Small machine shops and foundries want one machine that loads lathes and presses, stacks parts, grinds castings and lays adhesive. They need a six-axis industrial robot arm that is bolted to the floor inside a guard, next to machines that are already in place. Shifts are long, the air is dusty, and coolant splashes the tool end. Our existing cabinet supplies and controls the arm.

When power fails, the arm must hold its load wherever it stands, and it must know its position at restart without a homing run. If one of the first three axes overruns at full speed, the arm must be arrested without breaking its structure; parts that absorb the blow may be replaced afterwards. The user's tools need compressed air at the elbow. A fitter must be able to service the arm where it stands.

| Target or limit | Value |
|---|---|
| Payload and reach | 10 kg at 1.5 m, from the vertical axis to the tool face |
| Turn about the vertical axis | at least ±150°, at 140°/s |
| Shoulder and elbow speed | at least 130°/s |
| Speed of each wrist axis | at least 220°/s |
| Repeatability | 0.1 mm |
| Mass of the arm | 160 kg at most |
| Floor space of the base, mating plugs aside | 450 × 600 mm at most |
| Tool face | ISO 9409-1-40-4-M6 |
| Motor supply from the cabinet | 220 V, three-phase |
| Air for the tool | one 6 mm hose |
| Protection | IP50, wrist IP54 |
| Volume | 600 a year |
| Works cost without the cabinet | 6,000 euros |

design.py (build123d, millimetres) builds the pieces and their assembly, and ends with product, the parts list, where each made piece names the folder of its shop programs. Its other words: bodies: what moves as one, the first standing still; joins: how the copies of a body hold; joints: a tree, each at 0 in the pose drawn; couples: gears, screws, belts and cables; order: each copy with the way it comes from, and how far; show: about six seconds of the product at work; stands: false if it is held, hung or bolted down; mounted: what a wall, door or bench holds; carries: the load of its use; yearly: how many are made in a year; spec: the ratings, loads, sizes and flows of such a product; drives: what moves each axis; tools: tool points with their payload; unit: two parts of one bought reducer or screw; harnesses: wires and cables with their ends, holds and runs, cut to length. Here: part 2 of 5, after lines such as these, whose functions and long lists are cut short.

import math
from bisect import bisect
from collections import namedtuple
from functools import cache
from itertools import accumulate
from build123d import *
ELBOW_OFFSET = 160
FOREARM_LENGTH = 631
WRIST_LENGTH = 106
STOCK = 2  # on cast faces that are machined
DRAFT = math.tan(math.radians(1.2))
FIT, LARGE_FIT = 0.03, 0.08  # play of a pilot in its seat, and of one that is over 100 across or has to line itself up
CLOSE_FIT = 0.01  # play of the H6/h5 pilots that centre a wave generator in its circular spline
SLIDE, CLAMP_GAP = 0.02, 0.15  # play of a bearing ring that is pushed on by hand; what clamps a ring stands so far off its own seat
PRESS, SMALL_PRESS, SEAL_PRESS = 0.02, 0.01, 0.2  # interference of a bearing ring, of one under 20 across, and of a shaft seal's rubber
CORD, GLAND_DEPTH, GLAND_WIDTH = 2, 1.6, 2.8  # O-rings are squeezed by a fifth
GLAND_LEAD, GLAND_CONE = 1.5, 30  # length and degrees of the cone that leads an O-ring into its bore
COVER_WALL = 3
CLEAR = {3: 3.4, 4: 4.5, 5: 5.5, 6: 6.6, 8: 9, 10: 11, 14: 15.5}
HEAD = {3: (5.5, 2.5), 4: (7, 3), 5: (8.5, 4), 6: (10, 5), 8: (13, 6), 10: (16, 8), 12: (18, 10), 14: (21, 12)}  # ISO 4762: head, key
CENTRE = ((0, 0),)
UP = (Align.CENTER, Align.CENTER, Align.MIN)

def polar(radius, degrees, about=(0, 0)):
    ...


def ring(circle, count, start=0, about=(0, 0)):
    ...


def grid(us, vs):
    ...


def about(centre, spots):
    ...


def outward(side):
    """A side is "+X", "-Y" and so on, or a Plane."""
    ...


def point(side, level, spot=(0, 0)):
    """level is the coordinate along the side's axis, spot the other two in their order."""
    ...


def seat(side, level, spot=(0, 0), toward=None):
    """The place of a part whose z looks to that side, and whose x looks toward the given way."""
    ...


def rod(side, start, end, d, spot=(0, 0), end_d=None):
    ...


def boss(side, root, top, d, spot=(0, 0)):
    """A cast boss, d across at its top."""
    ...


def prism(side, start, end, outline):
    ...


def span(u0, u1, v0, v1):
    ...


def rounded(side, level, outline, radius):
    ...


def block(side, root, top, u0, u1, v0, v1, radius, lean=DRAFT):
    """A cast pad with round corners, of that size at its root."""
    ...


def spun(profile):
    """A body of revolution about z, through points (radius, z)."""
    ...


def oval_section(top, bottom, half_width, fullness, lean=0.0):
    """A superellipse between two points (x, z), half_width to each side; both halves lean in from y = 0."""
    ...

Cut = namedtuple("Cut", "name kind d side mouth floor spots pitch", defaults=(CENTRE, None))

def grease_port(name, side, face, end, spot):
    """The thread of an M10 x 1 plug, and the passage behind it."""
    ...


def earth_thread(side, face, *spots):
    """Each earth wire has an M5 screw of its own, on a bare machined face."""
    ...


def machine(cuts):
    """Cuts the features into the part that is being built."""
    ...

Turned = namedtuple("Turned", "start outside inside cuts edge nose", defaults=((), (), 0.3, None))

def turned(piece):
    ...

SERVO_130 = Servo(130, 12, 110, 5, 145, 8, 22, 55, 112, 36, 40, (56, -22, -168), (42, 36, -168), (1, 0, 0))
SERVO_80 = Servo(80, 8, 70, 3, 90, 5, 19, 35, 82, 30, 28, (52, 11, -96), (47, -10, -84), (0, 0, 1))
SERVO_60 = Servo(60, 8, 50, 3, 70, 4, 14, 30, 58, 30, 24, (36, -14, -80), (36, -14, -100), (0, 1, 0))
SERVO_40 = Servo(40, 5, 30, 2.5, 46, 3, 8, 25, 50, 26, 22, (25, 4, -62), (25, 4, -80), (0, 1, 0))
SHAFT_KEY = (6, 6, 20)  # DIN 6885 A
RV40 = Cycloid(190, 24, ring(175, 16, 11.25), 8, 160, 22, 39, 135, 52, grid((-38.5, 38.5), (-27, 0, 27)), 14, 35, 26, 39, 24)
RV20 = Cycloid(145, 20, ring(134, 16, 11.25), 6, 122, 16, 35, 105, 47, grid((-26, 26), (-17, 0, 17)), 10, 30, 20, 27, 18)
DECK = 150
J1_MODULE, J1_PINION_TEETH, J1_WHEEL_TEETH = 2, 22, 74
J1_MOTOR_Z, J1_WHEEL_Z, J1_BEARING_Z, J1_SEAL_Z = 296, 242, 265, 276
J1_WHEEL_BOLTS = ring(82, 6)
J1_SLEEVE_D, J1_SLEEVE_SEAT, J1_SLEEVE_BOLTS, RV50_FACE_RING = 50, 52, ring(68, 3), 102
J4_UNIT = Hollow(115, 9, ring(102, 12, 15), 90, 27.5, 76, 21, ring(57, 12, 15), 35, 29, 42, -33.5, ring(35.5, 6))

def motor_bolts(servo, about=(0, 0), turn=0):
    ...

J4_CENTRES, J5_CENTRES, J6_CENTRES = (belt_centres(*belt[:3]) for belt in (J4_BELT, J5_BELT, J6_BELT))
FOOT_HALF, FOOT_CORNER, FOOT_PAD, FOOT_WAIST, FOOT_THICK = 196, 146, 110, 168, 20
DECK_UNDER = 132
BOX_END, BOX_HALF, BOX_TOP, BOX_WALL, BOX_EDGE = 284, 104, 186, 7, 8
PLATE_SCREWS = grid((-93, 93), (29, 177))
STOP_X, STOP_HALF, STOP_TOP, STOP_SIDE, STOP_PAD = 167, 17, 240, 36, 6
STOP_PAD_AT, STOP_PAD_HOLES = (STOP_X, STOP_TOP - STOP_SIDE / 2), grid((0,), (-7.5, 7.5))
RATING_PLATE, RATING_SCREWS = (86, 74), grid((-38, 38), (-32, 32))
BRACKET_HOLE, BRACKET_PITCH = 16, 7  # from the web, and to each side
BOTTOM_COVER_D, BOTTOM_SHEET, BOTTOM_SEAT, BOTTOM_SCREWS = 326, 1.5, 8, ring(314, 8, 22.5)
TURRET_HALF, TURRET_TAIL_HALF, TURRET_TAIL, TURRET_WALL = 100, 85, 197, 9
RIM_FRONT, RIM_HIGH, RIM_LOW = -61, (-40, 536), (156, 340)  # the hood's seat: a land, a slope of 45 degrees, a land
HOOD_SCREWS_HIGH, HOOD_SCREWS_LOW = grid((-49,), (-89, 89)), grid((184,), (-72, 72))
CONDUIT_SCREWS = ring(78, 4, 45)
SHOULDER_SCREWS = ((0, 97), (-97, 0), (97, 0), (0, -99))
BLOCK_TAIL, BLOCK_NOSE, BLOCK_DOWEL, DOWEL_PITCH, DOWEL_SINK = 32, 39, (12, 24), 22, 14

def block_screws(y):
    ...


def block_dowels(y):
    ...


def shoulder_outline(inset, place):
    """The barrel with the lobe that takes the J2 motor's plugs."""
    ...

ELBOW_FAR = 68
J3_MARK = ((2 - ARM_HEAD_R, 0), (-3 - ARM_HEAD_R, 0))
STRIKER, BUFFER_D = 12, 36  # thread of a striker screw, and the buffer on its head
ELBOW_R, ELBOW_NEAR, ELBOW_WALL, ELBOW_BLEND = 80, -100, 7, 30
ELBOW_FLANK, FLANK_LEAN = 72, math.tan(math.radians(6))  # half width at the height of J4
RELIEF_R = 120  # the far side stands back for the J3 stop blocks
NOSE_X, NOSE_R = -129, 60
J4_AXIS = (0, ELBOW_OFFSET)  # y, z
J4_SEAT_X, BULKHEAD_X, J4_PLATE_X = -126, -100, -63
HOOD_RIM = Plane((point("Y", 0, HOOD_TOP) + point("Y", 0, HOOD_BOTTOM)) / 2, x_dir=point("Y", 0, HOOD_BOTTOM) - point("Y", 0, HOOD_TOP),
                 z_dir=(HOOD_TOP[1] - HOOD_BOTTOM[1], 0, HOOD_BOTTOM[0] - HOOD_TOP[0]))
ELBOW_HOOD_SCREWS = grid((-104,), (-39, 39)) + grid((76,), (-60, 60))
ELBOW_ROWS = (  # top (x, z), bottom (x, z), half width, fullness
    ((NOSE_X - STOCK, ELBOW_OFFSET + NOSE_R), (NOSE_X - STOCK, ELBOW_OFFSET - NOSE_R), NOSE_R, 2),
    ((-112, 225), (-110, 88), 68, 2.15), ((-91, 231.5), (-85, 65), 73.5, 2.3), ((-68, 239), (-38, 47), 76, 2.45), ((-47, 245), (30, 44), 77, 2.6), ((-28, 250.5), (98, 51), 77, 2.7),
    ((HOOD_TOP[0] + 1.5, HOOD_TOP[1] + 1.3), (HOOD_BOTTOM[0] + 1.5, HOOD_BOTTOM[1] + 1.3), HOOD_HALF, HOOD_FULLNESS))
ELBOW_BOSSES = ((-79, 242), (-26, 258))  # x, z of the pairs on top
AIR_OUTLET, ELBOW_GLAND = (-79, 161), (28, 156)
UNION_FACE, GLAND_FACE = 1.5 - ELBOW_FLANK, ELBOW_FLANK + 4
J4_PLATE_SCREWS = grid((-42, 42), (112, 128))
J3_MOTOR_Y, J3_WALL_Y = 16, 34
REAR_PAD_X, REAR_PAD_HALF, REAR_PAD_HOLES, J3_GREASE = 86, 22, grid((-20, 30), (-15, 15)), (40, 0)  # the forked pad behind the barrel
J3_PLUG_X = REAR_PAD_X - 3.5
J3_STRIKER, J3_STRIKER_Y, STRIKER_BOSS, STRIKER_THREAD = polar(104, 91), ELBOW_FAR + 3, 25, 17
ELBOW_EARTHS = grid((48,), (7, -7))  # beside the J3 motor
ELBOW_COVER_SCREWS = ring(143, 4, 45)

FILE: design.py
ELBOW_CUTS = (
    Cut("face for the J3 reducer", "bore", 178, "+Y", ELBOW_FAR + 4, ELBOW_FAR),
    Cut("J3 reducer seat", "seat", RV20.spigot, "+Y", ELBOW_FAR, ELBOW_FAR - RV20.below - 2),
    Cut("J3 seal face", "bore", 60, "+Y", J3_WALL_Y + 3, J3_WALL_Y),
    Cut("J3 motor seal", "seat", 47, "+Y", J3_WALL_Y, J3_WALL_Y - 8),
    Cut("J3 case bolts", "tap", 6, "+Y", ELBOW_FAR, ELBOW_FAR - 12, RV20.bolts),
    Cut("gland face", "bore", 52, "+Y", GLAND_FACE + 3, GLAND_FACE, (ELBOW_GLAND,)),
    Cut("gland thread", "thread", 32, "+Y", GLAND_FACE, ELBOW_FLANK - ELBOW_WALL - 2, (ELBOW_GLAND,), 1.5),
    Cut("striker face", "bore", BUFFER_D + 2, "+Y", J3_STRIKER_Y + 3, J3_STRIKER_Y, (J3_STRIKER,)),
    Cut("striker", "thread", STRIKER, "+Y", J3_STRIKER_Y, J3_STRIKER_Y - STRIKER_THREAD, (J3_STRIKER,)),
    Cut("J3 zero mark", "mark", 3, "+Y", ELBOW_FAR, ELBOW_FAR - 4, J3_MARK),
    Cut("cover face", "bore", 170, "-Y", ELBOW_NEAR - 3, ELBOW_NEAR),
    Cut("J3 motor face", "bore", 112, "-Y", J3_MOTOR_Y - 3, J3_MOTOR_Y),
    Cut("J3 motor pilot", "seat", SERVO_80.pilot, "-Y", J3_MOTOR_Y, J3_MOTOR_Y + 4),
    Cut("J3 motor screws", "tap", 5, "-Y", J3_MOTOR_Y, J3_MOTOR_Y + 10, motor_bolts(SERVO_80)),
    earth_thread("-Y", J3_MOTOR_Y, *ELBOW_EARTHS),
    Cut("cover screws", "tap", 4, "-Y", ELBOW_NEAR, ELBOW_NEAR + 11, ELBOW_COVER_SCREWS),
    Cut("union face", "bore", 20, "-Y", -ELBOW_FLANK - 1, UNION_FACE, (AIR_OUTLET,)),
    Cut("air union", "thread", 12, "-Y", UNION_FACE, -ELBOW_FLANK + ELBOW_WALL + 2, (AIR_OUTLET,), 1),
    Cut("J4 zero mark", "mark", 2, "-Y", -NOSE_R - 5, 0.5 - NOSE_R, ((NOSE_X - 4, ELBOW_OFFSET), (NOSE_X + 5, ELBOW_OFFSET))),
    Cut("nose", "bore", 130, "-X", NOSE_X - 3, NOSE_X, (J4_AXIS,)),
    Cut("room for the J4 flange", "bore", J4_UNIT.flange + 0.6, "-X", NOSE_X, J4_SEAT_X, (J4_AXIS,)),
    Cut("J4 reducer seat", "seat", J4_UNIT.body, "-X", J4_SEAT_X, BULKHEAD_X + 3, (J4_AXIS,)),
    Cut("J4 reducer screws", "tap", 4, "-X", J4_SEAT_X, J4_SEAT_X + 13, about(J4_AXIS, J4_UNIT.bolts)),
    Cut("J3 plug face", "bore", 18, "+X", REAR_PAD_X + 1, J3_PLUG_X, (J3_GREASE,)),
    *grease_port("J3 grease port", "+X", J3_PLUG_X, 56, J3_GREASE),
    Cut("threads in the rear pad", "tap", 5, "+X", REAR_PAD_X, REAR_PAD_X - 8, REAR_PAD_HOLES),
    Cut("motor plate seats", "bore", 18, "+X", J4_PLATE_X + 3, J4_PLATE_X, J4_PLATE_SCREWS),
    Cut("motor plate screws", "tap", 5, "+X", J4_PLATE_X, J4_PLATE_X - 13, J4_PLATE_SCREWS),
    *(Cut("top bosses", "bore", 22, "+Z", z + 3, z, grid((x,), (-20, 20))) for x, z in ELBOW_BOSSES),
    *(Cut("threads for the user's valves", "tap", 6, "+Z", z, z - 9, grid((x,), (-20, 20))) for x, z in ELBOW_BOSSES),
    Cut("hood rim", "face", 0, HOOD_RIM, 4, 0, span(-150, 150, -100, 100)),
    Cut("hood screws", "tap", 4, HOOD_RIM, 0, -10, ELBOW_HOOD_SCREWS),
)


def elbow_body(wall):
    sections = []
    for top, bottom, half, fullness in ELBOW_ROWS:
        step = (Vector(top) - Vector(bottom)).normalized() * wall * 1.2
        sections.append(oval_section((top[0] - step.X, top[1] - step.Y), (bottom[0] + step.X, bottom[1] + step.Y), half - wall, fullness))
    return Solid.make_loft(sections)


def elbow_flank(way, wall=0):
    return Plane((0, way * (ELBOW_FLANK - wall), ELBOW_OFFSET), x_dir=(1, 0, 0), z_dir=(0, way, FLANK_LEAN))


def beside_elbow(wall):
    """What lies outside the two flat flanks and the relief."""
    flanks = [prism("X", -140, 170, [(way * (ELBOW_FLANK - wall + out - FLANK_LEAN * (z - ELBOW_OFFSET)), z) for out, z in ((0, 100), (50, 100), (50, 270), (0, 270))]) for way in (-1, 1)]
    floor = ELBOW_FAR + STOCK - wall
    return [*flanks, rod("Y", floor, floor + 50, 2 * RELIEF_R + wall, end_d=2 * RELIEF_R + wall + 100)]


def rear_pad():
    (tip, _), middle = REAR_PAD_HOLES[0], J3_GREASE[0]
    prong = 2 * (REAR_PAD_HALF - REAR_PAD_HOLES[1][1])
    with BuildPart() as pad:
        with BuildSketch(Plane.YZ.offset(ELBOW_R - 4)) as outline:
            Polygon(*span(tip - prong / 2, middle + REAR_PAD_HALF, -REAR_PAD_HALF, REAR_PAD_HALF), align=None)
            Polygon(*span(tip - prong, 0, prong - REAR_PAD_HALF, REAR_PAD_HALF - prong), align=None, mode=Mode.SUBTRACT)
            fillet(outline.vertices().group_by(Axis.X)[-1], REAR_PAD_HALF - 1)
            fillet([v for v in outline.vertices() if v.X < 1], prong / 2 - 1)
        extrude(amount=12)
        for way in (-1, 1):
            split(bisect_by=Plane((REAR_PAD_X, 0, 0), z_dir=(1, way * DRAFT, 0)), keep=Keep.BOTTOM)
    return pad.part


@cache
def elbow_skin():
    with BuildPart() as elbow:
        add(elbow_body(0))
        add(seat("+Y", 0, toward=(0, 0, -1)) * spun([(0, ELBOW_NEAR - STOCK), (ELBOW_R, ELBOW_NEAR - STOCK), (ELBOW_R + 5, 110), (0, 110)]))
        fillet([edge for edge in elbow.edges(Select.NEW) if edge.geom_type == GeomType.BSPLINE], ELBOW_BLEND)
        for body in beside_elbow(0):
            add(body, mode=Mode.SUBTRACT)
        add(rear_pad())
        add([boss("Z", z - 22, z + STOCK, 18, (x, y)) for x, z in ELBOW_BOSSES for y in (-20, 20)])
        add(boss("Y", ELBOW_FLANK - 4, GLAND_FACE + STOCK, 48, ELBOW_GLAND))
        add(boss("Y", J3_STRIKER_Y - STRIKER_THREAD, J3_STRIKER_Y + STOCK, STRIKER_BOSS, J3_STRIKER))
    return elbow.part


@cache
def elbow_rooms():
    """The room of both motors, and the grease room of J3."""
    with BuildPart() as room:
        add(elbow_body(ELBOW_WALL))
        extrude(room.faces().filter_by(GeomType.PLANE).sort_by(Axis.X)[-1], amount=8)
        add(prism("Z", 0, 300, span(BULKHEAD_X, 200, -80, 80)), mode=Mode.INTERSECT)
        for body in beside_elbow(ELBOW_WALL):
            add(body, mode=Mode.SUBTRACT)
        add([rod("Y", J3_MOTOR_Y - STOCK, 90, 140), rod("Y", J3_STRIKER_Y - STRIKER_THREAD, 90, STRIKER_BOSS, J3_STRIKER)], mode=Mode.SUBTRACT)
        add(rod("Y", -110, J3_MOTOR_Y - STOCK, 2 * (ELBOW_R - ELBOW_WALL)))
        add(block("X", J4_PLATE_X - 4, 80, -33, 33, 71, 140, 12, 0))
        add([rod("Y", -120, ELBOW_NEAR + 20, 10, spot) for spot in ELBOW_COVER_SCREWS], mode=Mode.SUBTRACT)
        add([rod(HOOD_RIM, -18, 20, 22, (u * 1.03, v * 1.07)) for u, v in ELBOW_HOOD_SCREWS[:2]], mode=Mode.SUBTRACT)
        add([rod(HOOD_RIM, -18, 20, 10, spot) for spot in ELBOW_HOOD_SCREWS[2:]], mode=Mode.SUBTRACT)
        add([block("X", BULKHEAD_X - 5, J4_PLATE_X - 1, y - 23, y + 23, 104, 136, 6, 0) for y in (-57, 57)], mode=Mode.SUBTRACT)
        add([rod("X", J4_PLATE_X - 5, J4_PLATE_X + STOCK, 13, spot) for spot in J4_PLATE_SCREWS], mode=Mode.SUBTRACT)
        add(rod("X", NOSE_X - 10, BULKHEAD_X + 5, J4_UNIT.body - 3 * STOCK, J4_AXIS))
    grease = seat("+Y", 0) * spun([(0, 5), (19, 5), (19, J3_WALL_Y + STOCK), (27, J3_WALL_Y + STOCK), (31, J3_WALL_Y - 2), (54, J3_WALL_Y - 2), (58, J3_WALL_Y + 2), (58, 80), (0, 80)])
    return room.part, grease


@cache
def make_elbow_housing():
    with BuildPart() as elbow:
        add(elbow_skin())
        for room in elbow_rooms():
            add(room, mode=Mode.SUBTRACT)
        machine(ELBOW_CUTS)
    return elbow.part


# ================================================================ forearm, about the wrist centre
J4_RING_WIDTH = 21
FOREARM_END = FOREARM_LENGTH + NOSE_X - J4_RING_WIDTH
FOREARM_FLANGE, FOREARM_BOLTS = 11, ring(108, 6, 30)
FOREARM_PILOT, FOREARM_DOWEL = 96, ring(108, 1)
FORK_HALF, FORK_GAP, FORK_DEPTH, FORK_FLOOR, FOREARM_WALL = 72, 38.5, 82, 60, 6
FOREARM_ROWS = (  # x, half height, half width, fullness
    (0, 58, 95, 6), (45, 58, 95, 6), (90, 58, 95, 6), (130, 58, 95, 6), (165, 57.5, 94, 5.8), (192, 56.5, 90, 5.2), (214, 54.5, 84, 4.3), (236, 50, 74, 3.3),
    (258, 45, 59, 2.6), (280, 41.5, 46, 2.2), (305, 40, 41, 2), (335, 40.5, 40.5, 2), (370, 41, 41, 2), (400, 41.5, 41.5, 2), (425, 42.5, 42.5, 2),
    (445, 45, 45, 2), (460, 50.5, 50.5, 2), (471, 58, 58, 2))
OVAL = (-55, 55, 140, 236, 0.75)  # front, half height, end of the straight, rear, fullness of the tail
WRIST_COVER_SCREWS = ((-49.5, 0), *grid((35, 131), (-49.5, 49.5)), *grid((205,), (-40, 40)))
CHEEK_BOLTS = ring(77, 6, 30)
MOTOR_PLATE_SCREWS = grid((-15, 0), (-39.5, 39.5))
MOTOR_WINDOW = (90, 205, 34)
FOREARM_BRACKET_X, FOREARM_EARTH = 200, (213, 24)
FOREARM_BRACKET_SCREWS = grid((FOREARM_BRACKET_X + BRACKET_HOLE,), (-BRACKET_PITCH, BRACKET_PITCH))
CHEEKS = (("-Y", -1, about((J5_CENTRES, 0), MOTOR_PLATE_SCREWS)), ("+Y", 1, about((J6_CENTRES, 0), MOTOR_PLATE_SCREWS) + FOREARM_BRACKET_SCREWS))
FOREARM_CUTS = (
    *(cut for side, way, screws in CHEEKS for cut in (
        Cut("cover land", "face", 0, side, way * (FORK_HALF + 3), way * FORK_HALF, span(-95, 280, -75, 75)),
        Cut("cheek face", "bore", 87, side, way * (FORK_FLOOR + 3), way * FORK_FLOOR),
        Cut("plate seats", "bore", 12, side, way * (FORK_FLOOR + 3), way * FORK_FLOOR, screws),
        Cut("cover screws", "tap", 4, side, way * FORK_HALF, way * (FORK_HALF - 10), WRIST_COVER_SCREWS),
        Cut("cheek screws", "tap", 4, side, way * FORK_FLOOR, way * (FORK_FLOOR - 9), CHEEK_BOLTS),
        Cut("plate screws", "thread", 4, side, way * FORK_FLOOR, way * (FORK_FLOOR - 11), screws))),
    Cut("earth face", "bore", 14, "+Y", FORK_FLOOR + 3, FORK_FLOOR, (FOREARM_EARTH,)),
    earth_thread("+Y", FORK_FLOOR, FOREARM_EARTH)._replace(kind="thread"),
    Cut("J5 housing seat", "seat", 68, "-Y", -FORK_FLOOR, -FORK_GAP + 1),
    Cut("trunnion bearing", "seat", 65 + SLIDE, "+Y", FORK_FLOOR, FORK_FLOOR - 8),
    Cut("trunnion passage", "bore", 61, "+Y", FORK_FLOOR - 8, FORK_GAP - 1),
    Cut("flange", "bore", 128, "+X", FOREARM_END + 3, FOREARM_END),
    Cut("ring seat", "seat", FOREARM_PILOT, "+X", FOREARM_END, FOREARM_END - 5),
    Cut("flange bolts", "drill", CLEAR[5], "+X", FOREARM_END, FOREARM_END - FOREARM_FLANGE - 1, FOREARM_BOLTS),
    Cut("flange dowel", "pin", 4, "+X", FOREARM_END, FOREARM_END - 6, FOREARM_DOWEL),
    Cut("J5 zero mark", "mark", 2, "-X", -58, -54.5, ((2 - FORK_GAP, 0), (-8 - FORK_GAP, 0))),
)


def oval(front, half, turn, rear, full, inset=0, place=Pos()):
    """The outline of a wrist cover: round in front, straight, and a full tail."""
    front, half, rear = front + inset, half - inset, rear - inset
    tail = lambda way: Edge.make_bezier((turn, way * half), (turn + full * (rear - turn), way * half), (rear, way * full * half), (rear, 0))
    sides = [Edge.make_line((front + half, way * half), (turn, way * half)) for way in (1, -1)]
    return place * Face(Wire([Edge.make_three_point_arc((front + half, half), (front, 0), (front + half, -half)), sides[1], tail(-1), tail(1), sides[0]]))


def forearm_section(x, high, wide, fullness, wall=0):
    return oval_section((x, high - wall), (x, wall - high), wide - wall, fullness, DRAFT * min(1, fullness - 2))


@cache
def forearm_skin():
    with BuildPart() as forearm:
        add(Solid.make_loft([forearm_section(-65, *FOREARM_ROWS[0][1:]), *(forearm_section(*row) for row in FOREARM_ROWS)]))
        add(prism("Z", -70, 70, span(-70, 500, -FORK_HALF - STOCK, FORK_HALF + STOCK)), mode=Mode.INTERSECT)
        nose = seat("+Y", 0) * spun([(0, -80), (55, -80), (57, 0), (55, 80), (0, 80)])
        add(prism("Y", -79, 79, ((-80, -80), (60, -80), (0, -52), (0, 52), (60, 80), (-80, 80))) - nose, mode=Mode.SUBTRACT)
        add(rod("X", FOREARM_END - FOREARM_FLANGE, FOREARM_END + STOCK, 2 * NOSE_R))
        add([rod("X", 430, FOREARM_END - FOREARM_FLANGE, 12, spot) for spot in FOREARM_BOLTS], mode=Mode.SUBTRACT)  # flutes for the screw heads
        add([rod("X", 250, FOREARM_END - 5, 15, (y, 0)) for y in (-38.5, 38.5)])  # side ribs
    return forearm.part


@cache
def forearm_rooms():
    """The tube with the motor bay and both belt rooms, and the gap of the fork."""
    start, end, high = MOTOR_WINDOW
    with BuildPart() as room:
        add(Solid.make_loft([forearm_section(*row, FOREARM_WALL) for row in FOREARM_ROWS[1:-3]]))
        add(prism("Z", -60, 60, span(FORK_DEPTH + 6, 500, 10 - FORK_FLOOR, FORK_FLOOR - 10)), mode=Mode.INTERSECT)
        add([rod("X", 410, FOREARM_END, 68), rod("X", FOREARM_END - 3, FOREARM_END + 10, FOREARM_PILOT - 2 * STOCK)])
        for side, way, screws in CHEEKS:
            with BuildPart() as belt_room:
                extrude(oval(*OVAL, 6, seat(side, way * (FORK_FLOOR - 2))), amount=22, dir=outward(side))
                add([rod("Y", way * 50, way * 90, 10, spot) for spot in WRIST_COVER_SCREWS], mode=Mode.SUBTRACT)
                add([rod("Y", way * 50, way * (FORK_FLOOR + STOCK), d, spot) for d, spot in ((85, (0, 0)), *((10, s) for s in screws), *[(12, FOREARM_EARTH)] * (way > 0))], mode=Mode.SUBTRACT)
        add(block("Y", -70, 70, start, end, -high, high, 5, 0))
        add(rod("Y", -70, 70, 56))
    return room.part, block("Z", -70, 70, -90, FORK_DEPTH, -FORK_GAP, FORK_GAP, 4, 0)


@cache
def make_forearm():
    with BuildPart() as forearm:
        add(forearm_skin())
        for room in forearm_rooms():
            add(room, mode=Mode.SUBTRACT)
        machine(FOREARM_CUTS)
    return forearm.part


# ================================================================ moulded covers, each but the turret hood on its rim at z = 0
SHOULDER_COVER = (36, 86, 30)  # height of the wall, height over all, width of the bevel
ELBOW_COVER = (8, 35, 56, 69)  # height of the wall, height over all, half axes of the oval face
WRIST_COVER, WRIST_COVER_FACE, WRIST_COVER_WALL = (7, 19), (-35, 43, 70, 209, 0.55), 2.5
ELBOW_HOOD_ROWS = ((0, 125.6, 77, 2.8), (16, 113, 75, 2.7), (32, 97, 72, 2.6), (47, 75, 67, 2.5), (57, 50, 55, 2.4), (62, 22, 28, 2.2))  # z, half length, half width, fullness
HOOD_LEAN = 0.3
HOOD_CREST, CREST_RISE = ((-109.5, 25), (-30, 40), (85.5, 26)), 2  # x, half width of the raised panel along the elbow hood
HOOD_TOWER = ((330, 197, 84), (342, 196.5, 83.5), (390, 184, 77), (475, 182, 75), (522, 160, 68), (528, 153, 62))  # z, rear, half width
HOOD_FRONT, HOOD_LID = 3, ((-21, 550), (166, 404))
GASKET, GASKET_SQUEEZED = 1, 0.8
COVER_CORNER, WELL_CORNER = COVER_WALL / 2, 1  # radii of the inside corners between walls, and round the floor of a screw's well
GATE_WIDTH, GATE_DEPTH, GATE_LAND = 6, 1.8, 0.1  # an edge gate in the outer wall, and how far its land stands out of a round end


def corners(body, convex=True):
    """The edges above a cover's rim at which two faces meet at more than 20 degrees."""
    normals = {}
    for face in body.faces():
        for edge in face.edges():
            normals.setdefault(edge, []).append(face.normal_at(edge @ 0.5))
    return [edge for edge, (a, *others) in normals.items() for b in others
            if a.get_angle(b) > 20 and min(a.Z, b.Z) > -0.5 and body.solid().is_inside(edge @ 0.5 + (a - b).normalized() * 0.2) != convex]


def eased(body, convex=True, radius=COVER_CORNER):
    """The inside corners of a cover are the convex edges of its hollow, and the concave ones of its outside."""
    return body.solid().fillet(radius, corners(body, convex))


def screw_wells(wells, width, floor, top):
    """Wells (x, y, way out in degrees) that open through a cover's side."""
    return [Pos(x, y) * Rot(0, 0, way) * block("Z", floor, top, -width / 2, 45, -width / 2, width / 2, width / 2 - 0.3, -DRAFT) for x, y, way in wells]


def cover_faces(outer, inner, wells, screw, wall=COVER_WALL, rim=0, room=2.5):
    """The outside and the hollow of a cover, with the wells of its screws."""
    width = HEAD[screw][0] + room
    return (outer.cut(*(well.fillet(WELL_CORNER, well.edges().group_by(Axis.Z)[0]) for well in screw_wells(wells, width, rim + COVER_WALL, rim + 200))),
            inner.cut(*screw_wells(wells, width + 2 * wall, rim - 12, rim + 200)))


def with_gate_land(outer, end):
    """A small flat on a round end, on which the gate is cut off flush."""
    return outer.solid().fuse(block("Z", 0, GATE_DEPTH + 0.2, end - 2, end + GATE_LAND, -GATE_WIDTH / 2 - 1, GATE_WIDTH / 2 + 1, 0.5))


def cover(outer, inner, holes):
    with BuildPart() as shell:
        add(outer)
        add(inner, mode=Mode.SUBTRACT)
        add(holes, mode=Mode.SUBTRACT)
    return shell.part


def screw_holes(spots, screw, rim=0):
    return [rod("Z", rim, rim + COVER_WALL, CLEAR[screw], spot) for spot in spots]


@cache
def shoulder_cover_form():
    side, high, bevel = SHOULDER_COVER
    outer, inner = (Solid.make_loft([shoulder_outline(inset, Pos(0, 0, z)).outer_wire() for z, inset in levels], True) for levels in
                    (((0, 0), (side, 1), (high - 1.5, bevel - 1), (high, bevel + 1.5)), ((0, COVER_WALL), (side - 1, COVER_WALL + 1), (high - COVER_WALL, bevel + 1.7))))
    wells = [(*spot, way) for spot, way in zip(SHOULDER_SCREWS, (90, 180, 0, 235))]
    outer, inner = cover_faces(outer, inner, wells, 5)
    return outer, eased(inner), screw_holes(SHOULDER_SCREWS, 5)


def make_shoulder_cover():
    return cover(*shoulder_cover_form())


@cache
def elbow_cover_form():
    side, high, across, up = ELBOW_COVER
    ellipse = lambda z, a, b: Wire([Edge.make_ellipse(b, a, Plane((0, 0, z), x_dir=(0, 1, 0), z_dir=(0, 0, 1)))])
    r, inside = ELBOW_R, ELBOW_R - COVER_WALL
    outer = Solid.make_loft([ellipse(0, r, r), ellipse(side, r - 0.4, r - 0.4), ellipse(high - 1, across + 1, up + 1), ellipse(high, across - 1, up - 1)], True)
    inner = Solid.make_loft([ellipse(0, inside, inside), ellipse(side - 1, inside - 0.4, inside - 0.4), ellipse(high - COVER_WALL, across - 1, up - 1.5)], True)
    wells = [(*spot, 45 + 90 * k) for k, spot in enumerate(ELBOW_COVER_SCREWS)]
    outer, inner = cover_faces(outer, inner, wells, 4)
    return with_gate_land(outer, ELBOW_R), eased(inner), screw_holes(ELBOW_COVER_SCREWS, 4)


def make_elbow_cover():
    return cover(*elbow_cover_form())


@cache
def wrist_cover_form():
    (side, high), wall = WRIST_COVER, WRIST_COVER_WALL
    outer, inner = (Solid.make_loft([oval(*shape, inset, Pos(0, 0, z)).outer_wire() for shape, z, inset in levels], True) for levels in
                    (((OVAL, 0, 0), (OVAL, side, 0.4), (WRIST_COVER_FACE, high, 0)), ((OVAL, 0, wall), (OVAL, side - 1.3, wall + 0.4), (WRIST_COVER_FACE, high - wall, 1))))
    wells = [(*spot, way) for spot, way in zip(WRIST_COVER_SCREWS, (180, -90, 90, -90, 90, -68, 68))]
    outer, inner = cover_faces(outer, eased(inner, radius=wall), wells, 4, wall)
    return with_gate_land(outer, OVAL[3]), eased(inner, radius=wall / 2), screw_holes(WRIST_COVER_SCREWS, 4)


def make_wrist_cover():
    return cover(*wrist_cover_form())


def elbow_crown(wall):
    sections = []
    for z, long, wide, fullness in ELBOW_HOOD_ROWS:
        rise = z / ELBOW_HOOD_ROWS[-1][0]
        z, less = z - wall * rise ** 2, wall * (1.15 - rise ** 3)
        sections.append(oval_section((long - less, z), (less - long, z), wide - less, fullness))
    return Solid.make_loft(sections)


def elbow_dome(wall):
    crest = lambda less: [(x - less * math.copysign(1, x), way * (half - less)) for way in (-1, 1) for x, half in HOOD_CREST[::-way]]
    with BuildPart() as dome:
        loft([Face(rounded("Z", z, crest(wall + less), 20 - wall)) for z, less in ((2, -3), (70, 3))], ruled=True)
        add(elbow_crown(wall - CREST_RISE), mode=Mode.INTERSECT)
        add(elbow_crown(wall))
        for way in (-1, 1):  # the flat flanks run on from the housing
            flank = Plane(HOOD_RIM.location.inverse() * elbow_flank(way, wall).location)
            split(bisect_by=Plane(flank.intersect(Axis.Y), z_dir=(flank.z_dir.X, flank.z_dir.Y, HOOD_LEAN)), keep=Keep.BOTTOM)
    return dome.part


@cache
def elbow_hood_form():
    wells = [(*spot, way) for spot, way in zip(ELBOW_HOOD_SCREWS, (-135, 135, -70, 70))]
    faces = cover_faces(eased(elbow_dome(0), convex=False), elbow_dome(COVER_WALL), wells[:2], 4)
    outer, inner = cover_faces(*faces, wells[2:], 4, room=9)
    return with_gate_land(outer, ELBOW_HOOD_ROWS[0][1]), eased(inner), screw_holes(ELBOW_HOOD_SCREWS, 4)


def make_elbow_hood():
    return cover(*elbow_hood_form())


def under_hood():
    """All that lies below the turret's rim."""
    return prism("Y", -200, 200, ((-160, 250), (300, 250), (300, RIM_LOW[1]), RIM_LOW, RIM_HIGH, (-160, RIM_HIGH[1])))


def turret_dome(wall):
    (x0, top), (x1, low) = HOOD_LID
    with BuildPart() as lid:  # along the slope
        with BuildSketch(Plane.XZ):
            Polygon((RIM_FRONT - 4 + wall, 320), (x1 + 2 - wall, 320), (x1 - wall, low - wall / 2), (x0 - wall / 3, top - wall), (RIM_FRONT + 2 + wall, top - wall), align=None)
        extrude(amount=110, both=True)
        for way in (-1, 1):
            a, b = point("Y", way * (TURRET_HALF - wall), RIM_HIGH), point("Y", way * (TURRET_TAIL_HALF - wall), RIM_LOW)
            for start, lean in ((a, 0.12), (a + Vector(0, -way * 1.2, 10 - wall / 3), 0.45)):
                ridge = b - a + Vector(0, -way * 5, 42) * (lean > 0.2)
                split(bisect_by=Plane(start, z_dir=Vector(0, -way * lean, 1).cross(ridge) * way), keep=Keep.BOTTOM)
    with BuildPart() as tower:
        rows = [(z - wall * (z > 500) * (1 if z == HOOD_TOWER[-1][0] else 0.5), rear - wall, half - wall) for z, rear, half in HOOD_TOWER]
        loft([Face(rounded("Z", z, span(HOOD_FRONT + wall - DRAFT * (top - z), rear, -half, half), 24 - wall)) for z, rear, half in rows], ruled=True)
    with BuildPart() as hood:
        for body in (lid.part, tower.part):
            add(eased(body) if wall else body)
        add(under_hood(), mode=Mode.SUBTRACT)
        if not wall:
            fillet([edge for edge in corners(hood.part, convex=False) if edge.center().Z > low], COVER_CORNER)
    return hood.part


@cache
def turret_hood_form():
    faces = cover_faces(turret_dome(0), turret_dome(COVER_WALL), [(x, y, math.copysign(90, y)) for x, y in HOOD_SCREWS_HIGH], 5, rim=RIM_HIGH[1])
    faces = cover_faces(*faces, [(x, y, math.copysign(60, y)) for x, y in HOOD_SCREWS_LOW], 5, rim=RIM_LOW[1])
    return *faces, screw_holes(HOOD_SCREWS_HIGH, 5, RIM_HIGH[1]) + screw_holes(HOOD_SCREWS_LOW, 5, RIM_LOW[1])


def make_turret_hood():
    return cover(*turret_hood_form())


# ================================================================ J1: cable sleeve and spur gears
J1_SLEEVE_TOP, J1_SLEEVE_BORE, J1_TRACK = J1_SEAL_Z + 14, 44, J1_SEAL_Z - 10  # the seal's track is hardened and ground from there up

# The nose is the lead-in of DIN 3760 for a shaft of 50; a step on the flange pushes the O-ring past the cone of its gland.
J1_SLEEVE = Turned(DECK_UNDER - 5, ((78, DECK_UNDER), (J1_SLEEVE_SEAT + 2 * GLAND_DEPTH - 0.2, DECK_UNDER + GLAND_LEAD), (J1_SLEEVE_SEAT - FIT, DECK), (J1_SLEEVE_SEAT - 0.3, J1_TRACK),
                                    (J1_SLEEVE_D - FIT, J1_SLEEVE_TOP)), ((J1_SLEEVE_BORE, J1_SLEEVE_TOP),),
                   (Cut("screws", "drill", CLEAR[4], "-Z", DECK_UNDER - 5, DECK_UNDER, J1_SLEEVE_BOLTS),), nose=(46.4, 6))
# The liner stands out of the steel sleeve at both ends, so that the twisting harness touches only acetal.
J1_LINER = Turned(J1_SLEEVE.start - 3, ((J1_SLEEVE_BORE - 0.2, J1_SLEEVE_TOP - 20), (J1_SLEEVE_BORE + 0.1, J1_SLEEVE_TOP), (50, J1_SLEEVE_TOP + 6)), ((38, J1_SLEEVE_TOP + 6),), edge=1.2)
BACKLASH = 0.03  # off each gear: together 0.04 at the tool flange, before the mesh is set
# The wheel is tempered first and finish-hobbed last, where a gear grinder would follow the quench
J1_WHEEL = Turned(0, ((J1_MODULE * (J1_WHEEL_TEETH + 2), 14),), ((65, 14),), (Cut("bolts", "drill", CLEAR[5], "+Z", 14, 0, J1_WHEEL_BOLTS),), 0.5)
J1_PINION = Turned(6, ((34, 38), (J1_MODULE * (J1_PINION_TEETH + 2), 56)), ((SERVO_130.shaft, 56),), edge=0.5)
PINION_KEYWAY = 13.8  # DIN 6885, from the axis


def make_j1_sleeve():
    return turned(J1_SLEEVE)


def make_j1_liner():
    return turned(J1_LINER)


def spur_gear(blank, teeth, start, end):
    pitch = J1_MODULE * teeth / 2
    base, root, tip = pitch * math.cos(math.radians(20)), pitch - 1.25 * J1_MODULE, pitch + J1_MODULE + 0.3
    involute = lambda r: math.degrees(math.tan(math.acos(base / r)) - math.acos(base / r))
    half_gap = lambda r: 90 / teeth + math.degrees(BACKLASH / 2 / pitch) + involute(max(r, base)) - involute(pitch)
    radii = [max(base, root) + (tip - max(base, root)) * k / 4 for k in range(5)]
    with BuildSketch() as gap:
        with BuildLine():
            left, right = (Spline(*(polar(r, way * half_gap(r)) for r in radii)) for way in (1, -1))
            Line(left @ 1, right @ 1)
            Polyline(left @ 0, *([polar(root, way * half_gap(root)) for way in (1, -1)] if root < base else []), right @ 0)
        make_face()
    with BuildPart() as gear:
        add(turned(blank))
        with BuildSketch(Plane.XY.offset(start)):
            with PolarLocations(0, teeth, 180 / teeth):
                add(gap.sketch)
        extrude(amount=end - start, mode=Mode.SUBTRACT)
    return gear.part


def make_j1_centre_gear():
    return spur_gear(J1_WHEEL, J1_WHEEL_TEETH, J1_WHEEL.start, J1_WHEEL.outside[0][1])


def make_j1_pinion():
    with BuildPart() as pinion:
        add(spur_gear(J1_PINION, J1_PINION_TEETH, J1_PINION.outside[0][1], J1_PINION.outside[1][1]))
        add(prism("Z", 0, 60, span(0, PINION_KEYWAY, -SHAFT_KEY[0] / 2, SHAFT_KEY[0] / 2)), mode=Mode.SUBTRACT)
    return pinion.part


# ================================================================ conduit flange, with an M32 x 1.5 thread for the fitting
CONDUIT_FLANGE = Turned(-4, ((56 - FIT, 0), (90, 6), (60, 14)), ((30.5, 14),),
                        (Cut("screws", "drill", CLEAR[5], "+Z", 6, 0, CONDUIT_SCREWS), Cut("fitting", "thread", 32, "+Z", 14, -4, CENTRE, 1.5)), 0.5)


def make_conduit_flange():
    return turned(CONDUIT_FLANGE)


# ================================================================ J4: output ring and cable sleeve; z runs forward from J3
J4_OUT, J4_FRONT = J4_UNIT.face - J4_SEAT_X, J4_RING_WIDTH - NOSE_X
J4_WEB, J4_SLEEVE_D, J4_SLEEVE_BOLTS = J4_FRONT + 4, 27, ring(37, 3)
J4_RING = Turned(0.5 - NOSE_X, ((2 * NOSE_R, J4_FRONT), (FOREARM_PILOT - LARGE_FIT, J4_WEB)),
                 ((J4_UNIT.flange + 1, J4_FRONT - 10), (J4_UNIT.body + 2, J4_OUT - 2.5), (J4_UNIT.output, J4_OUT), (J4_SLEEVE_D, J4_WEB)), (
    Cut("output bolts", "drill", CLEAR[4], "+Z", J4_WEB, J4_OUT, J4_UNIT.output_bolts),
    Cut("sleeve screws", "thread", 3, "+Z", J4_WEB, J4_OUT, J4_SLEEVE_BOLTS),
    Cut("forearm bolts", "thread", 5, "+Z", J4_FRONT, J4_FRONT - 10, FOREARM_BOLTS),
    Cut("forearm dowel", "pin", 4, "+Z", J4_FRONT, J4_FRONT - 7, FOREARM_DOWEL),
    Cut("J4 zero mark", "mark", 2, "-Z", 0.5 - NOSE_X, 5.5 - NOSE_X, ((-NOSE_R - 2, 0), (0.1 - NOSE_R, 0)))), 0.5)
J4_SLEEVE = Turned(60, ((J4_SLEEVE_D - LARGE_FIT, J4_WEB), (46, J4_WEB + 4)), ((21, J4_WEB + 4),), (Cut("screws", "drill", CLEAR[3], "+Z", J4_WEB + 4, J4_WEB, J4_SLEEVE_BOLTS),), 1.2)


def make_j4_ring():
    return turned(J4_RING)


def make_j4_sleeve():
    return turned(J4_SLEEVE)


# ================================================================ buffer of the J2 and J3 stops, stretched over the striker's head
BUFFER_WALL = 9.25


def make_stop_buffer():
    with BuildPart() as buffer:
        Cylinder(BUFFER_D / 2, STRIKER, align=UP)
        Hole(BUFFER_D / 2 - BUFFER_WALL)
    return buffer.part


# ================================================================ wrist; z of each turned piece runs out from the wrist centre
Cup = namedtuple("Cup", "outer width bolts pitch depth boss boss_thick bore screw boss_bolts dowels hub hub_height shaft")  # strain wave component sets
CUP_17 = Cup(60, 6.5, ring(54, 12), 43.2, 21.4, 27.2, 3.5, 10, 5, ring(19, 6), ring(21.5, 2, 90), 18.8, 4.6, 8)
CUP_14 = Cup(50, 6, ring(44, 6), 35.6, 18.5, 23, 3, 11, 4, ring(17, 6), ring(18.5, 2, 90), 14.6, 4, 6)
HEAD_R, HEAD_HALF, HEAD_SHOULDER, HEAD_FACE, HEAD_NECK = 40, 36.5, 44, 59, 72
J5_BOSS, J6_SEAT = 26, 56
J5_SEAT, J6_BOSS = J5_BOSS + CUP_17.depth, J6_SEAT + CUP_14.depth
J5_SPLINE_TOP = J5_SEAT + CUP_17.width
J6_ROLLERS, J6_ROLLERS_END = J6_BOSS + 3, J6_BOSS + 11  # both rings are clamped: the seal ring and the flange's journal stop short
NOSE_END, SEAL_RING_END, TOOL_RIM = J6_ROLLERS_END - 1, J6_ROLLERS_END + 4.5, 6.5
J6_MARK, DOWEL, CLOSE = 225, 3, 0.3  # degrees; the pins of both flexsplines; play of a screw in a close hole
J5_PIN, J6_PIN = (10, 7), (12, 6.5)  # length, and the round shank that is pressed in
SHIM = 0.5  # chosen in steps of 0.05 to take the end play out of both fork bearings
FAR_BEARING = FORK_FLOOR - SHIM - 7
BEVEL_BACK, INNER_BEARING, OUTER_BEARING_END, WRIST_BELT_Y, SHAFT_END = 23, 25, 69.5, 76.15, 87
NOSE_BOLTS, SEAL_RING_BOLTS, TRUNNION_BOLTS, CARTRIDGE_BOLTS = ring(64, 8, 22.5), ring(48, 6, 30), ring(41, 4, 45), ring(40, 4, 45)
FLAT, FLAT_SIDES = 0.5, ("+X", "+Y")
JOURNAL, BEARING_RIM, END_GAP = 8 + SMALL_PRESS / 2, 1.1, 0.2  # k5 seat of a bearing; its flange; a shaft ends short of its wave generator
# The J5 shaft runs on both sides of its wave generator: located by a pair of bearings in the cap, and floating in a pilot bearing in the clamp.
PILOT_BEARING, J5_CLAMP_TOP = J5_BOSS + 6.5, J5_BOSS + 10.5
CIRCLIP, CIRCLIP_GROOVE, CIRCLIP_SLOT = 0.8, 7.6, 0.9  # DIN 471 for a shaft of 8
# The bearings of the J6 shaft stand back to back at both ends of the cartridge; the sleeve between them is chosen to take out their play.
J6_BEARINGS_END = 44.5
HEAD_CUTS = (
    Cut("J5 bearing", "seat", 65 - PRESS, "-Y", -HEAD_HALF, 7 - HEAD_HALF),
    Cut("relief", "bore", 61, "-Y", 7 - HEAD_HALF, -J5_BOSS - 2),
    Cut("flexspline face", "bore", 47, "-Y", -J5_BOSS - 2, -J5_BOSS),
    Cut("flexspline pilot", "ream", CUP_17.bore, "-Y", -J5_BOSS, -14),
    Cut("flexspline screws", "thread", CUP_17.screw, "-Y", -J5_BOSS, -15, CUP_17.boss_bolts),
    Cut("flexspline dowels", "pin", DOWEL, "-Y", -J5_BOSS, J5_PIN[1] - J5_BOSS, CUP_17.dowels),
    Cut("J5 zero mark", "mark", 2, "-Y", -HEAD_HALF, 1 - HEAD_NECK / 2, ((-HEAD_FACE - 2, 0), (8 - HEAD_FACE, 0))),
    Cut("trunnion seat", "seat", 32, "+Y", HEAD_HALF, INNER_BEARING - 1),
    Cut("gear room", "bore", 31, "+Y", INNER_BEARING - 1, -15.5),
    Cut("trunnion screws", "tap", 4, "+Y", HEAD_HALF, HEAD_HALF - 8, TRUNNION_BOLTS),
    Cut("nose seat", "seat", 54, "-X", -HEAD_FACE, -52),
    Cut("room of the wave generator", "bore", 52, "-X", -52, -38),
    Cut("cartridge seat", "seat", 30, "-X", -38, -5),
    Cut("cartridge screws", "tap", 3, "-X", -38, -31, CARTRIDGE_BOLTS),
    Cut("nose screws", "tap", 3, "-X", -HEAD_FACE, 7 - HEAD_FACE, NOSE_BOLTS),
)


def flats(d, start, end):
    """Each hub has two set screws at right angles, each on a flat."""
    return tuple(Cut("flat", "face", 0, side, d / 2 + 1, d / 2 - FLAT, span(-12, 12, start, end)) for side in FLAT_SIDES)


def end_thread(side, z):
    return Cut("end screw", "tap", 3, side, z, z - 6 * outward(side).Z)


J5_HOUSING = Turned(29, ((50 - SLIDE, HEAD_HALF), (54, FORK_GAP), (68 - LARGE_FIT, FORK_FLOOR), (86, FORK_FLOOR + 5)), ((45.5, J5_SEAT), (CUP_17.outer, FORK_FLOOR + 5)), (
    Cut("cheek screws", "drill", CLEAR[4], "+Z", FORK_FLOOR + 5, FORK_FLOOR, CHEEK_BOLTS), Cut("spline screws", "tap", 3, "+Z", J5_SEAT, J5_SEAT - 6, CUP_17.bolts)))
J5_CAP = Turned(J5_SPLINE_TOP, ((CUP_17.outer - CLOSE_FIT, J5_SPLINE_TOP + 4.5), (26, OUTER_BEARING_END - BEARING_RIM)),
                ((46, 55.5), (21, OUTER_BEARING_END - 10 + BEARING_RIM), (16 - SMALL_PRESS, OUTER_BEARING_END - BEARING_RIM)),
                (Cut("spline screws", "drill", CLEAR[3], "-Z", J5_SPLINE_TOP, J5_SPLINE_TOP + 4.5, CUP_17.bolts),))
J5_SHAFT = Turned(PILOT_BEARING, ((4 + SMALL_PRESS / 2, J5_CLAMP_TOP), (5.5, J5_CLAMP_TOP + 2), (8 - CLOSE_FIT, J5_SPLINE_TOP + CUP_17.hub_height), (10.5, OUTER_BEARING_END - 10),
                                  (JOURNAL, OUTER_BEARING_END), (8 - FIT, SHAFT_END)), (),
                  (*flats(8, 49, 58), *flats(8, 80, 90), Cut("circlip groove", "groove", CIRCLIP_GROOVE, "-Z", J5_SEAT - CIRCLIP_SLOT, J5_SEAT)), 0.2)
J5_CLAMP = Turned(J5_BOSS - 5, ((CUP_17.bore - CLOSE_FIT, J5_BOSS + 3.5), (28, J5_CLAMP_TOP)), ((7, PILOT_BEARING - 0.5), (9 + CLOSE_FIT, J5_CLAMP_TOP)),
                  (Cut("screws", "drill", CUP_17.screw + CLOSE, "+Z", J5_CLAMP_TOP, J5_BOSS + 3.5, CUP_17.boss_bolts),))
TRUNNION = Turned(INNER_BEARING, ((32 - FIT, HEAD_HALF), (54, FAR_BEARING), (50 + PRESS, FORK_FLOOR), (26, OUTER_BEARING_END - BEARING_RIM)),
                  ((19 - SMALL_PRESS, INNER_BEARING + 6), (16 - SMALL_PRESS, OUTER_BEARING_END - BEARING_RIM)),
                  (Cut("screws", "drill", CLEAR[4], "+Z", FORK_FLOOR, HEAD_HALF, TRUNNION_BOLTS),))
CROSS_SHAFT = Turned(9, ((8 - FIT, INNER_BEARING), (JOURNAL, INNER_BEARING + 6), (10.5, OUTER_BEARING_END - 5), (JOURNAL, OUTER_BEARING_END), (8 - FIT, SHAFT_END)), (),
                     (*flats(8, 6, 22), *flats(8, 80, 90)), 0.2)
CARTRIDGE = Turned(INNER_BEARING + BEARING_RIM, ((30 - CLOSE_FIT, 38), (50, 42), (22, J6_BEARINGS_END - BEARING_RIM)), ((16 - SMALL_PRESS, J6_BEARINGS_END - BEARING_RIM),),
                   (Cut("screws", "drill", CLEAR[3], "+Z", 42, 38, CARTRIDGE_BOLTS),))
J6_SHAFT = Turned(9, ((8 - FIT, INNER_BEARING), (JOURNAL, J6_BEARINGS_END), (10.5, J6_SEAT - CUP_14.width - CUP_14.hub_height), (6 - CLOSE_FIT, J6_SEAT - END_GAP)), (),
                  (*flats(8, 6, 22), *flats(6, 46.4, 58), end_thread("+Z", J6_SEAT - END_GAP)), 0.2)
NOSE = Turned(53, ((54 - CLOSE_FIT, HEAD_FACE), (HEAD_NECK, HEAD_FACE + 6), (57, NOSE_END)), ((CUP_14.outer, J6_SEAT), (37.5, J6_ROLLERS), (41, NOSE_END)), (
    Cut("nose screws", "drill", CLEAR[3], "-Z", HEAD_FACE, HEAD_FACE + 6, NOSE_BOLTS), Cut("spline screws", "tap", 3, "-Z", J6_SEAT, J6_SEAT + 7, CUP_14.bolts),
    Cut("seal ring screws", "tap", 3, "+Z", NOSE_END, NOSE_END - 8, SEAL_RING_BOLTS)))
SEAL_RING = Turned(NOSE_END + CLAMP_GAP, ((57, SEAL_RING_END),), ((41 + FIT, J6_ROLLERS_END), (37, SEAL_RING_END)), (
    Cut("screws", "sink", CLEAR[3], "+Z", SEAL_RING_END, NOSE_END, SEAL_RING_BOLTS), Cut("J6 zero mark", "mark", 2, "+Z", SEAL_RING_END, SEAL_RING_END - 2, (polar(31, J6_MARK), polar(28, J6_MARK)))))
J6_CLAMP = Turned(J6_BOSS - 6, ((25, J6_BOSS - 3), (CUP_14.bore - FIT, J6_ROLLERS + 4)), (), (Cut("screws", "drill", CUP_14.screw + CLOSE, "-Z", J6_BOSS - 6, J6_BOSS - 3, CUP_14.boss_bolts),))
OUTPUT_WASHER = Turned(J6_BOSS, ((29, J6_ROLLERS),), ((CUP_14.bore, J6_ROLLERS),), (
    Cut("screws", "drill", CUP_14.screw + CLOSE, "+Z", J6_ROLLERS, J6_BOSS, CUP_14.boss_bolts), Cut("dowels", "ream", DOWEL, "+Z", J6_ROLLERS, J6_BOSS, CUP_14.dowels)), 0.2)
# The tool face is ISO 9409-1-40-4-M6; no hole goes through to the grease.
JOURNAL_GAP = 0.02  # the journal is ground so much shorter than its own bearing is wide: the washer clamps the ring, and lies flat under the flexspline
JOURNAL_END = J6_ROLLERS + JOURNAL_GAP
TOOL_FLANGE = Turned(JOURNAL_END, ((25, J6_ROLLERS_END), (30, SEAL_RING_END + 1.5), (55, WRIST_LENGTH - TOOL_RIM), (50, WRIST_LENGTH)), (), (
    Cut("tool pilot", "seat", 25, "+Z", WRIST_LENGTH, WRIST_LENGTH - 6), Cut("flexspline pilot", "pin", CUP_14.bore, "-Z", JOURNAL_END, J6_ROLLERS + 5),
    Cut("tool screws", "tap", 6, "+Z", WRIST_LENGTH, WRIST_LENGTH - 9, ring(40, 4, 45)), Cut("tool dowel", "pin", 6, "+Z", WRIST_LENGTH, WRIST_LENGTH - 7, ((0, -20),)),
    Cut("flexspline screws", "tap", CUP_14.screw, "-Z", JOURNAL_END, J6_ROLLERS + 9, CUP_14.boss_bolts), Cut("flexspline dowels", "pin", DOWEL, "-Z", JOURNAL_END, J6_ROLLERS + J6_PIN[1], CUP_14.dowels),
    Cut("J6 zero mark", "mark", 2, "-Z", SEAL_RING_END + 1.5, SEAL_RING_END + 5, (polar(30, J6_MARK), polar(27, J6_MARK)))), 0.5)


def make_wrist_head():
    with BuildPart() as head:
        with BuildSketch(Plane.XZ):
            Circle(HEAD_R)
            Polygon(*span(-HEAD_SHOULDER, 0, -HEAD_R, HEAD_R), align=None)
        extrude(amount=HEAD_HALF, both=True)
        add(rod("X", -HEAD_SHOULDER, -HEAD_FACE, HEAD_NECK))
        machine(HEAD_CUTS)
    return head.part


def make_j5_housing():
    return turned(J5_HOUSING)


def make_j5_cap():
    return turned(J5_CAP)


def make_j5_shaft():
    return turned(J5_SHAFT)


def make_j5_clamp():
    return turned(J5_CLAMP)


def make_trunnion():
    return turned(TRUNNION)


def make_cross_shaft():
    return turned(CROSS_SHAFT)


def make_bevel_cartridge():
    return turned(CARTRIDGE)


def make_j6_shaft():
    return turned(J6_SHAFT)


def make_wrist_nose():
    return turned(NOSE)


def make_seal_ring():
    return turned(SEAL_RING)


def make_j6_clamp():
    return turned(J6_CLAMP)


def make_output_washer():
    return turned(OUTPUT_WASHER)


def make_tool_flange():
    return turned(TOOL_FLANGE)


# ================================================================ pieces cut from sheet: the blank lies on z = 0
PLATE, PANEL, J4_PLATE, RATING_SHEET, BRACKET, CELL_CLAMP, STOP_BLOCK, BOLT_STRIP = 3, 4, 4, 1, 3, 5, 12, 4  # thicknesses
INSERT_AT, INSERT_BODY = (-56, 100), (27, 94)  # y, z; size 24 B
INSERT_SCREWS = about(INSERT_AT, grid((-13.5, 13.5), (-52, 52)))
LOCK_POSTS, AIR_INLET = about(INSERT_AT, grid((0,), (-66, 66))), (15, 166)
EARTH_STUD, RING_TERMINAL, EARTH_WASHER = (60, 166), 1, (5.3, 10, 0.6)  # the washer's teeth bite through the coat
EARTH_BAR_AT, EARTH_BAR, BAR_HOLES = (-84, 100), (6, 84, 8), grid((0,), (-38, 38))
BAR_WAYS = grid((0,), [6.5 * (k - 4.5) for k in range(10)])
BOARD_AT, BOARD_SIZE, BOARD_HOLES, BOARD_RISE = (36, 118), (96, 72), grid((-43, 43), (-31, 31)), 10
ENCODER_SOCKETS, LINK_SOCKET, CELL_SOCKETS = grid((-16, 6, 28), (-2, -20)), (25, 22), grid((-39,), (-18, -2))
CELL, CELLS_AT, CELL_SPACER = (18.5, 50.5), (30, 55), 16
CELL_PAD, CELL_RISE = 3, 2 + CELL[0] / 2  # the foam under the cells is squeezed by a third
CELLS, CELL_SCREWS = about(CELLS_AT, grid((0,), (-10.5, 10.5))), about(CELLS_AT, grid((-32, 32), (0,)))
CELL_WINDOW, CELL_CLAMP_RISE = (53, math.sqrt(CELL[0] ** 2 - 4 * (CELL_SPACER - CELL_RISE) ** 2)), CELL_SPACER + CELL_CLAMP
CONNECTOR_PLATE_CUTS = tuple(Cut(name, "thread", d, "+Z", PANEL, 0, spots) for name, d, spots in (
    ("insert, board and earth bar", 3, INSERT_SCREWS + about(BOARD_AT, BOARD_HOLES) + about(EARTH_BAR_AT, BAR_HOLES)), ("posts and cell clamp", 4, LOCK_POSTS + CELL_SCREWS)))
CONNECTOR_PLATE_CUTS += (Cut("air union", "thread", 12, "+Z", PANEL, 0, (AIR_INLET,), 1), Cut("earth stud", "drill", 5, "+Z", PANEL, 0, (EARTH_STUD,)))
STOP_SLEEVE = (6.2, 8, STOP_PAD)  # takes the screw's load off the pad
STOP_CORNER, STOP_PAD_HOLE = 2, STOP_SLEEVE[1] + 0.3
DOWEL_PLAY = 0.1  # any block goes onto any pair of dowels, whose pitch may differ from its own by 0.08
STOP_BLOCK_CUTS = (Cut("screws", "drill", CLEAR[8], "+Z", STOP_BLOCK, 0, block_screws(0)), Cut("dowels", "ream", BLOCK_DOWEL[0] + DOWEL_PLAY, "+Z", STOP_BLOCK, 0, block_dowels(0)))
WRIST_PLATE_CUTS = (Cut("motor screws", "thread", 3, "+Z", PLATE, 0, motor_bolts(SERVO_40)),)
J4_MOTOR = (0, ELBOW_OFFSET - J4_CENTRES)
ELBOW_BRACKET_Z = ELBOW_OFFSET + 9
ELBOW_BRACKET_SCREWS = grid((-BRACKET_PITCH, BRACKET_PITCH), (ELBOW_BRACKET_Z + BRACKET_HOLE,))
J4_PLATE_CUTS = (Cut("motor and bracket screws", "thread", 4, "+Z", J4_PLATE, 0, motor_bolts(SERVO_60, J4_MOTOR) + ELBOW_BRACKET_SCREWS),)


def plate(blank, thickness, cuts=()):
    with BuildPart() as part:
        extrude(blank, amount=thickness, dir=(0, 0, 1))
        machine(cuts)
    return part.part


def pierce(spots, d):
    add([Face(Wire.make_circle(d / 2, Plane((*spot, 0)))) for spot in spots], mode=Mode.SUBTRACT)


def pad_blank(size, radius, holes, d, centre=(0, 0)):
    with BuildSketch() as blank:
        with Locations(centre):
            RectangleRounded(*size, radius)
        pierce(holes, d)
    return blank.sketch


def connector_plate_blank():
    top = BOX_HALF - DRAFT * (BOX_TOP - FOOT_THICK)
    with BuildSketch() as blank:
        Polygon((-BOX_HALF, FOOT_THICK), (BOX_HALF, FOOT_THICK), (top, BOX_TOP), (-top, BOX_TOP), align=None)
        low, high = blank.vertices().group_by(Axis.Y)
        fillet(high, BOX_EDGE)
        fillet(low, 3)
        pierce(PLATE_SCREWS, CLEAR[5])
        with Locations(INSERT_AT):
            RectangleRounded(INSERT_BODY[0] + 1, INSERT_BODY[1] + 1, 1.5, mode=Mode.SUBTRACT)
    return blank.sketch


def make_connector_plate():
    return plate(connector_plate_blank(), PANEL, CONNECTOR_PLATE_CUTS)


def bottom_cover_blank():
    with BuildSketch() as blank:
        Circle(BOTTOM_COVER_D / 2)
        pierce(BOTTOM_SCREWS, CLEAR[4])
    return blank.sketch


def make_bottom_cover():
    return plate(bottom_cover_blank(), BOTTOM_SHEET)


def rating_plate_blank():
    return pad_blank(RATING_PLATE, 2, RATING_SCREWS, CLEAR[3])


def make_rating_plate():
    return plate(rating_plate_blank(), RATING_SHEET)


def cell_clamp_blank():
    """Each cell lies in a window."""
    with BuildSketch() as blank:
        add(pad_blank((76, 48), 3, CELL_SCREWS, CLEAR[4], CELLS_AT))
        with Locations(*CELLS):
            RectangleRounded(*CELL_WINDOW, 0.5, mode=Mode.SUBTRACT)
    return blank.sketch


def make_cell_clamp():
    return plate(cell_clamp_blank(), CELL_CLAMP)


def cell_pad_blank():
    with BuildSketch() as blank:
        RectangleRounded(48, 36, 3)
    return blank.sketch


def make_cell_pad():
    return plate(cell_pad_blank(), CELL_PAD)


def bolt_strip_blank(unit):
    """It spreads the load of three screw heads on the aluminium."""
    holes, width = [(z, 0) for x, z in unit.rows if x > 0], HEAD[unit.arm_screw][0] + 5
    with BuildSketch() as blank:
        SlotCenterToCenter(2 * holes[-1][0], width)
        pierce(holes, CLEAR[unit.arm_screw])
    return blank.sketch


def make_j2_bolt_strip():
    return plate(bolt_strip_blank(RV40), BOLT_STRIP)


def make_j3_bolt_strip():
    return plate(bolt_strip_blank(RV20), BOLT_STRIP)


def stop_block_blank():
    """The nose looks to +x."""
    with BuildSketch() as blank:
        with Locations(((BLOCK_NOSE - BLOCK_TAIL) / 2, 0)):
            RectangleRounded(BLOCK_NOSE + BLOCK_TAIL, 22, 1.5)
    return blank.sketch


def make_stop_block():
    return plate(stop_block_blank(), STOP_BLOCK, STOP_BLOCK_CUTS)


def stop_pad_blank():
    return pad_blank((STOP_SIDE, STOP_SIDE), STOP_CORNER, STOP_PAD_HOLES, STOP_PAD_HOLE)


def make_stop_pad():
    return plate(stop_pad_blank(), STOP_PAD)


def j4_motor_plate_blank():
    side = ((30, 73), (30, 96), (49, 102), (49, 138), (25, 156), (25, 194))
    with BuildSketch() as blank:
        Polygon(*side, *((-y, z) for y, z in side[::-1]), align=None)
        fillet(blank.vertices(), 4)
        pierce((J4_MOTOR,), SERVO_60.pilot + 0.3)
        pierce((J4_AXIS,), J4_SLEEVE_D + 6)
        with Locations(*J4_PLATE_SCREWS):
            SlotOverall(9.5, CLEAR[5], rotation=90, mode=Mode.SUBTRACT)
    return blank.sketch


def make_j4_motor_plate():
    return plate(j4_motor_plate_blank(), J4_PLATE, J4_PLATE_CUTS)


def wrist_motor_plate_blank():
    with BuildSketch() as blank:
        Polygon((-22, -45), (6, -45), (20, -21), (20, 21), (6, 45), (-22, 45), align=None)
        fillet(blank.vertices(), 3)
        pierce(CENTRE, SERVO_40.pilot + 0.3)
        with Locations(*MOTOR_PLATE_SCREWS):
            SlotOverall(7.5, CLEAR[4], mode=Mode.SUBTRACT)
    return blank.sketch


def make_wrist_motor_plate():
    return plate(wrist_motor_plate_blank(), PLATE, WRIST_PLATE_CUTS)


def washer_blank(outer, inner, holes=(), d=0):
    with BuildSketch() as blank:
        Circle(outer / 2)
        pierce(CENTRE, inner)
        if holes:
            pierce(holes, d)
    return blank.sketch


def bearing_retainer_blank():
    return washer_blank(86, 60, CHEEK_BOLTS, CLEAR[4])


def make_bearing_retainer():
    return plate(bearing_retainer_blank(), PLATE)


def bearing_shim_blank():
    return washer_blank(64.5, 58)


def make_bearing_shim():
    return plate(bearing_shim_blank(), SHIM)


def wrist_gasket_blank():
    with BuildSketch() as window:
        add(oval(*OVAL, 6))
        pierce(WRIST_COVER_SCREWS, 11)
    with BuildSketch() as blank:
        add(oval(*OVAL))
        add(window.sketch, mode=Mode.SUBTRACT)
        pierce(WRIST_COVER_SCREWS, CLEAR[4])
    return blank.sketch


def make_wrist_gasket():
    return plate(wrist_gasket_blank(), GASKET)


# Cable brackets: the foot lies on z = 0 along +x, the web rises at x = 0, and the outside of the last leg carries a rubber-lined clamp.
BRACKET_FOOT, BRACKET_BEND, DRIVER_HOLE = 23, 3, 7.5
CLAMP_LENGTH, CLAMP_WALL, CLAMP_FOOT = 16, 3, 4
Clamp = namedtuple("Clamp", "bore width screws")
ARM_CLAMP, WRIST_CLAMP = Clamp(18, 42, grid((0,), (-16, 16))), Clamp(8.5, 32, grid((0,), (-11, 11)))
Bracket = namedtuple("Bracket", "height finger clamp")  # height of the web, length of a finger that turns back over the foot
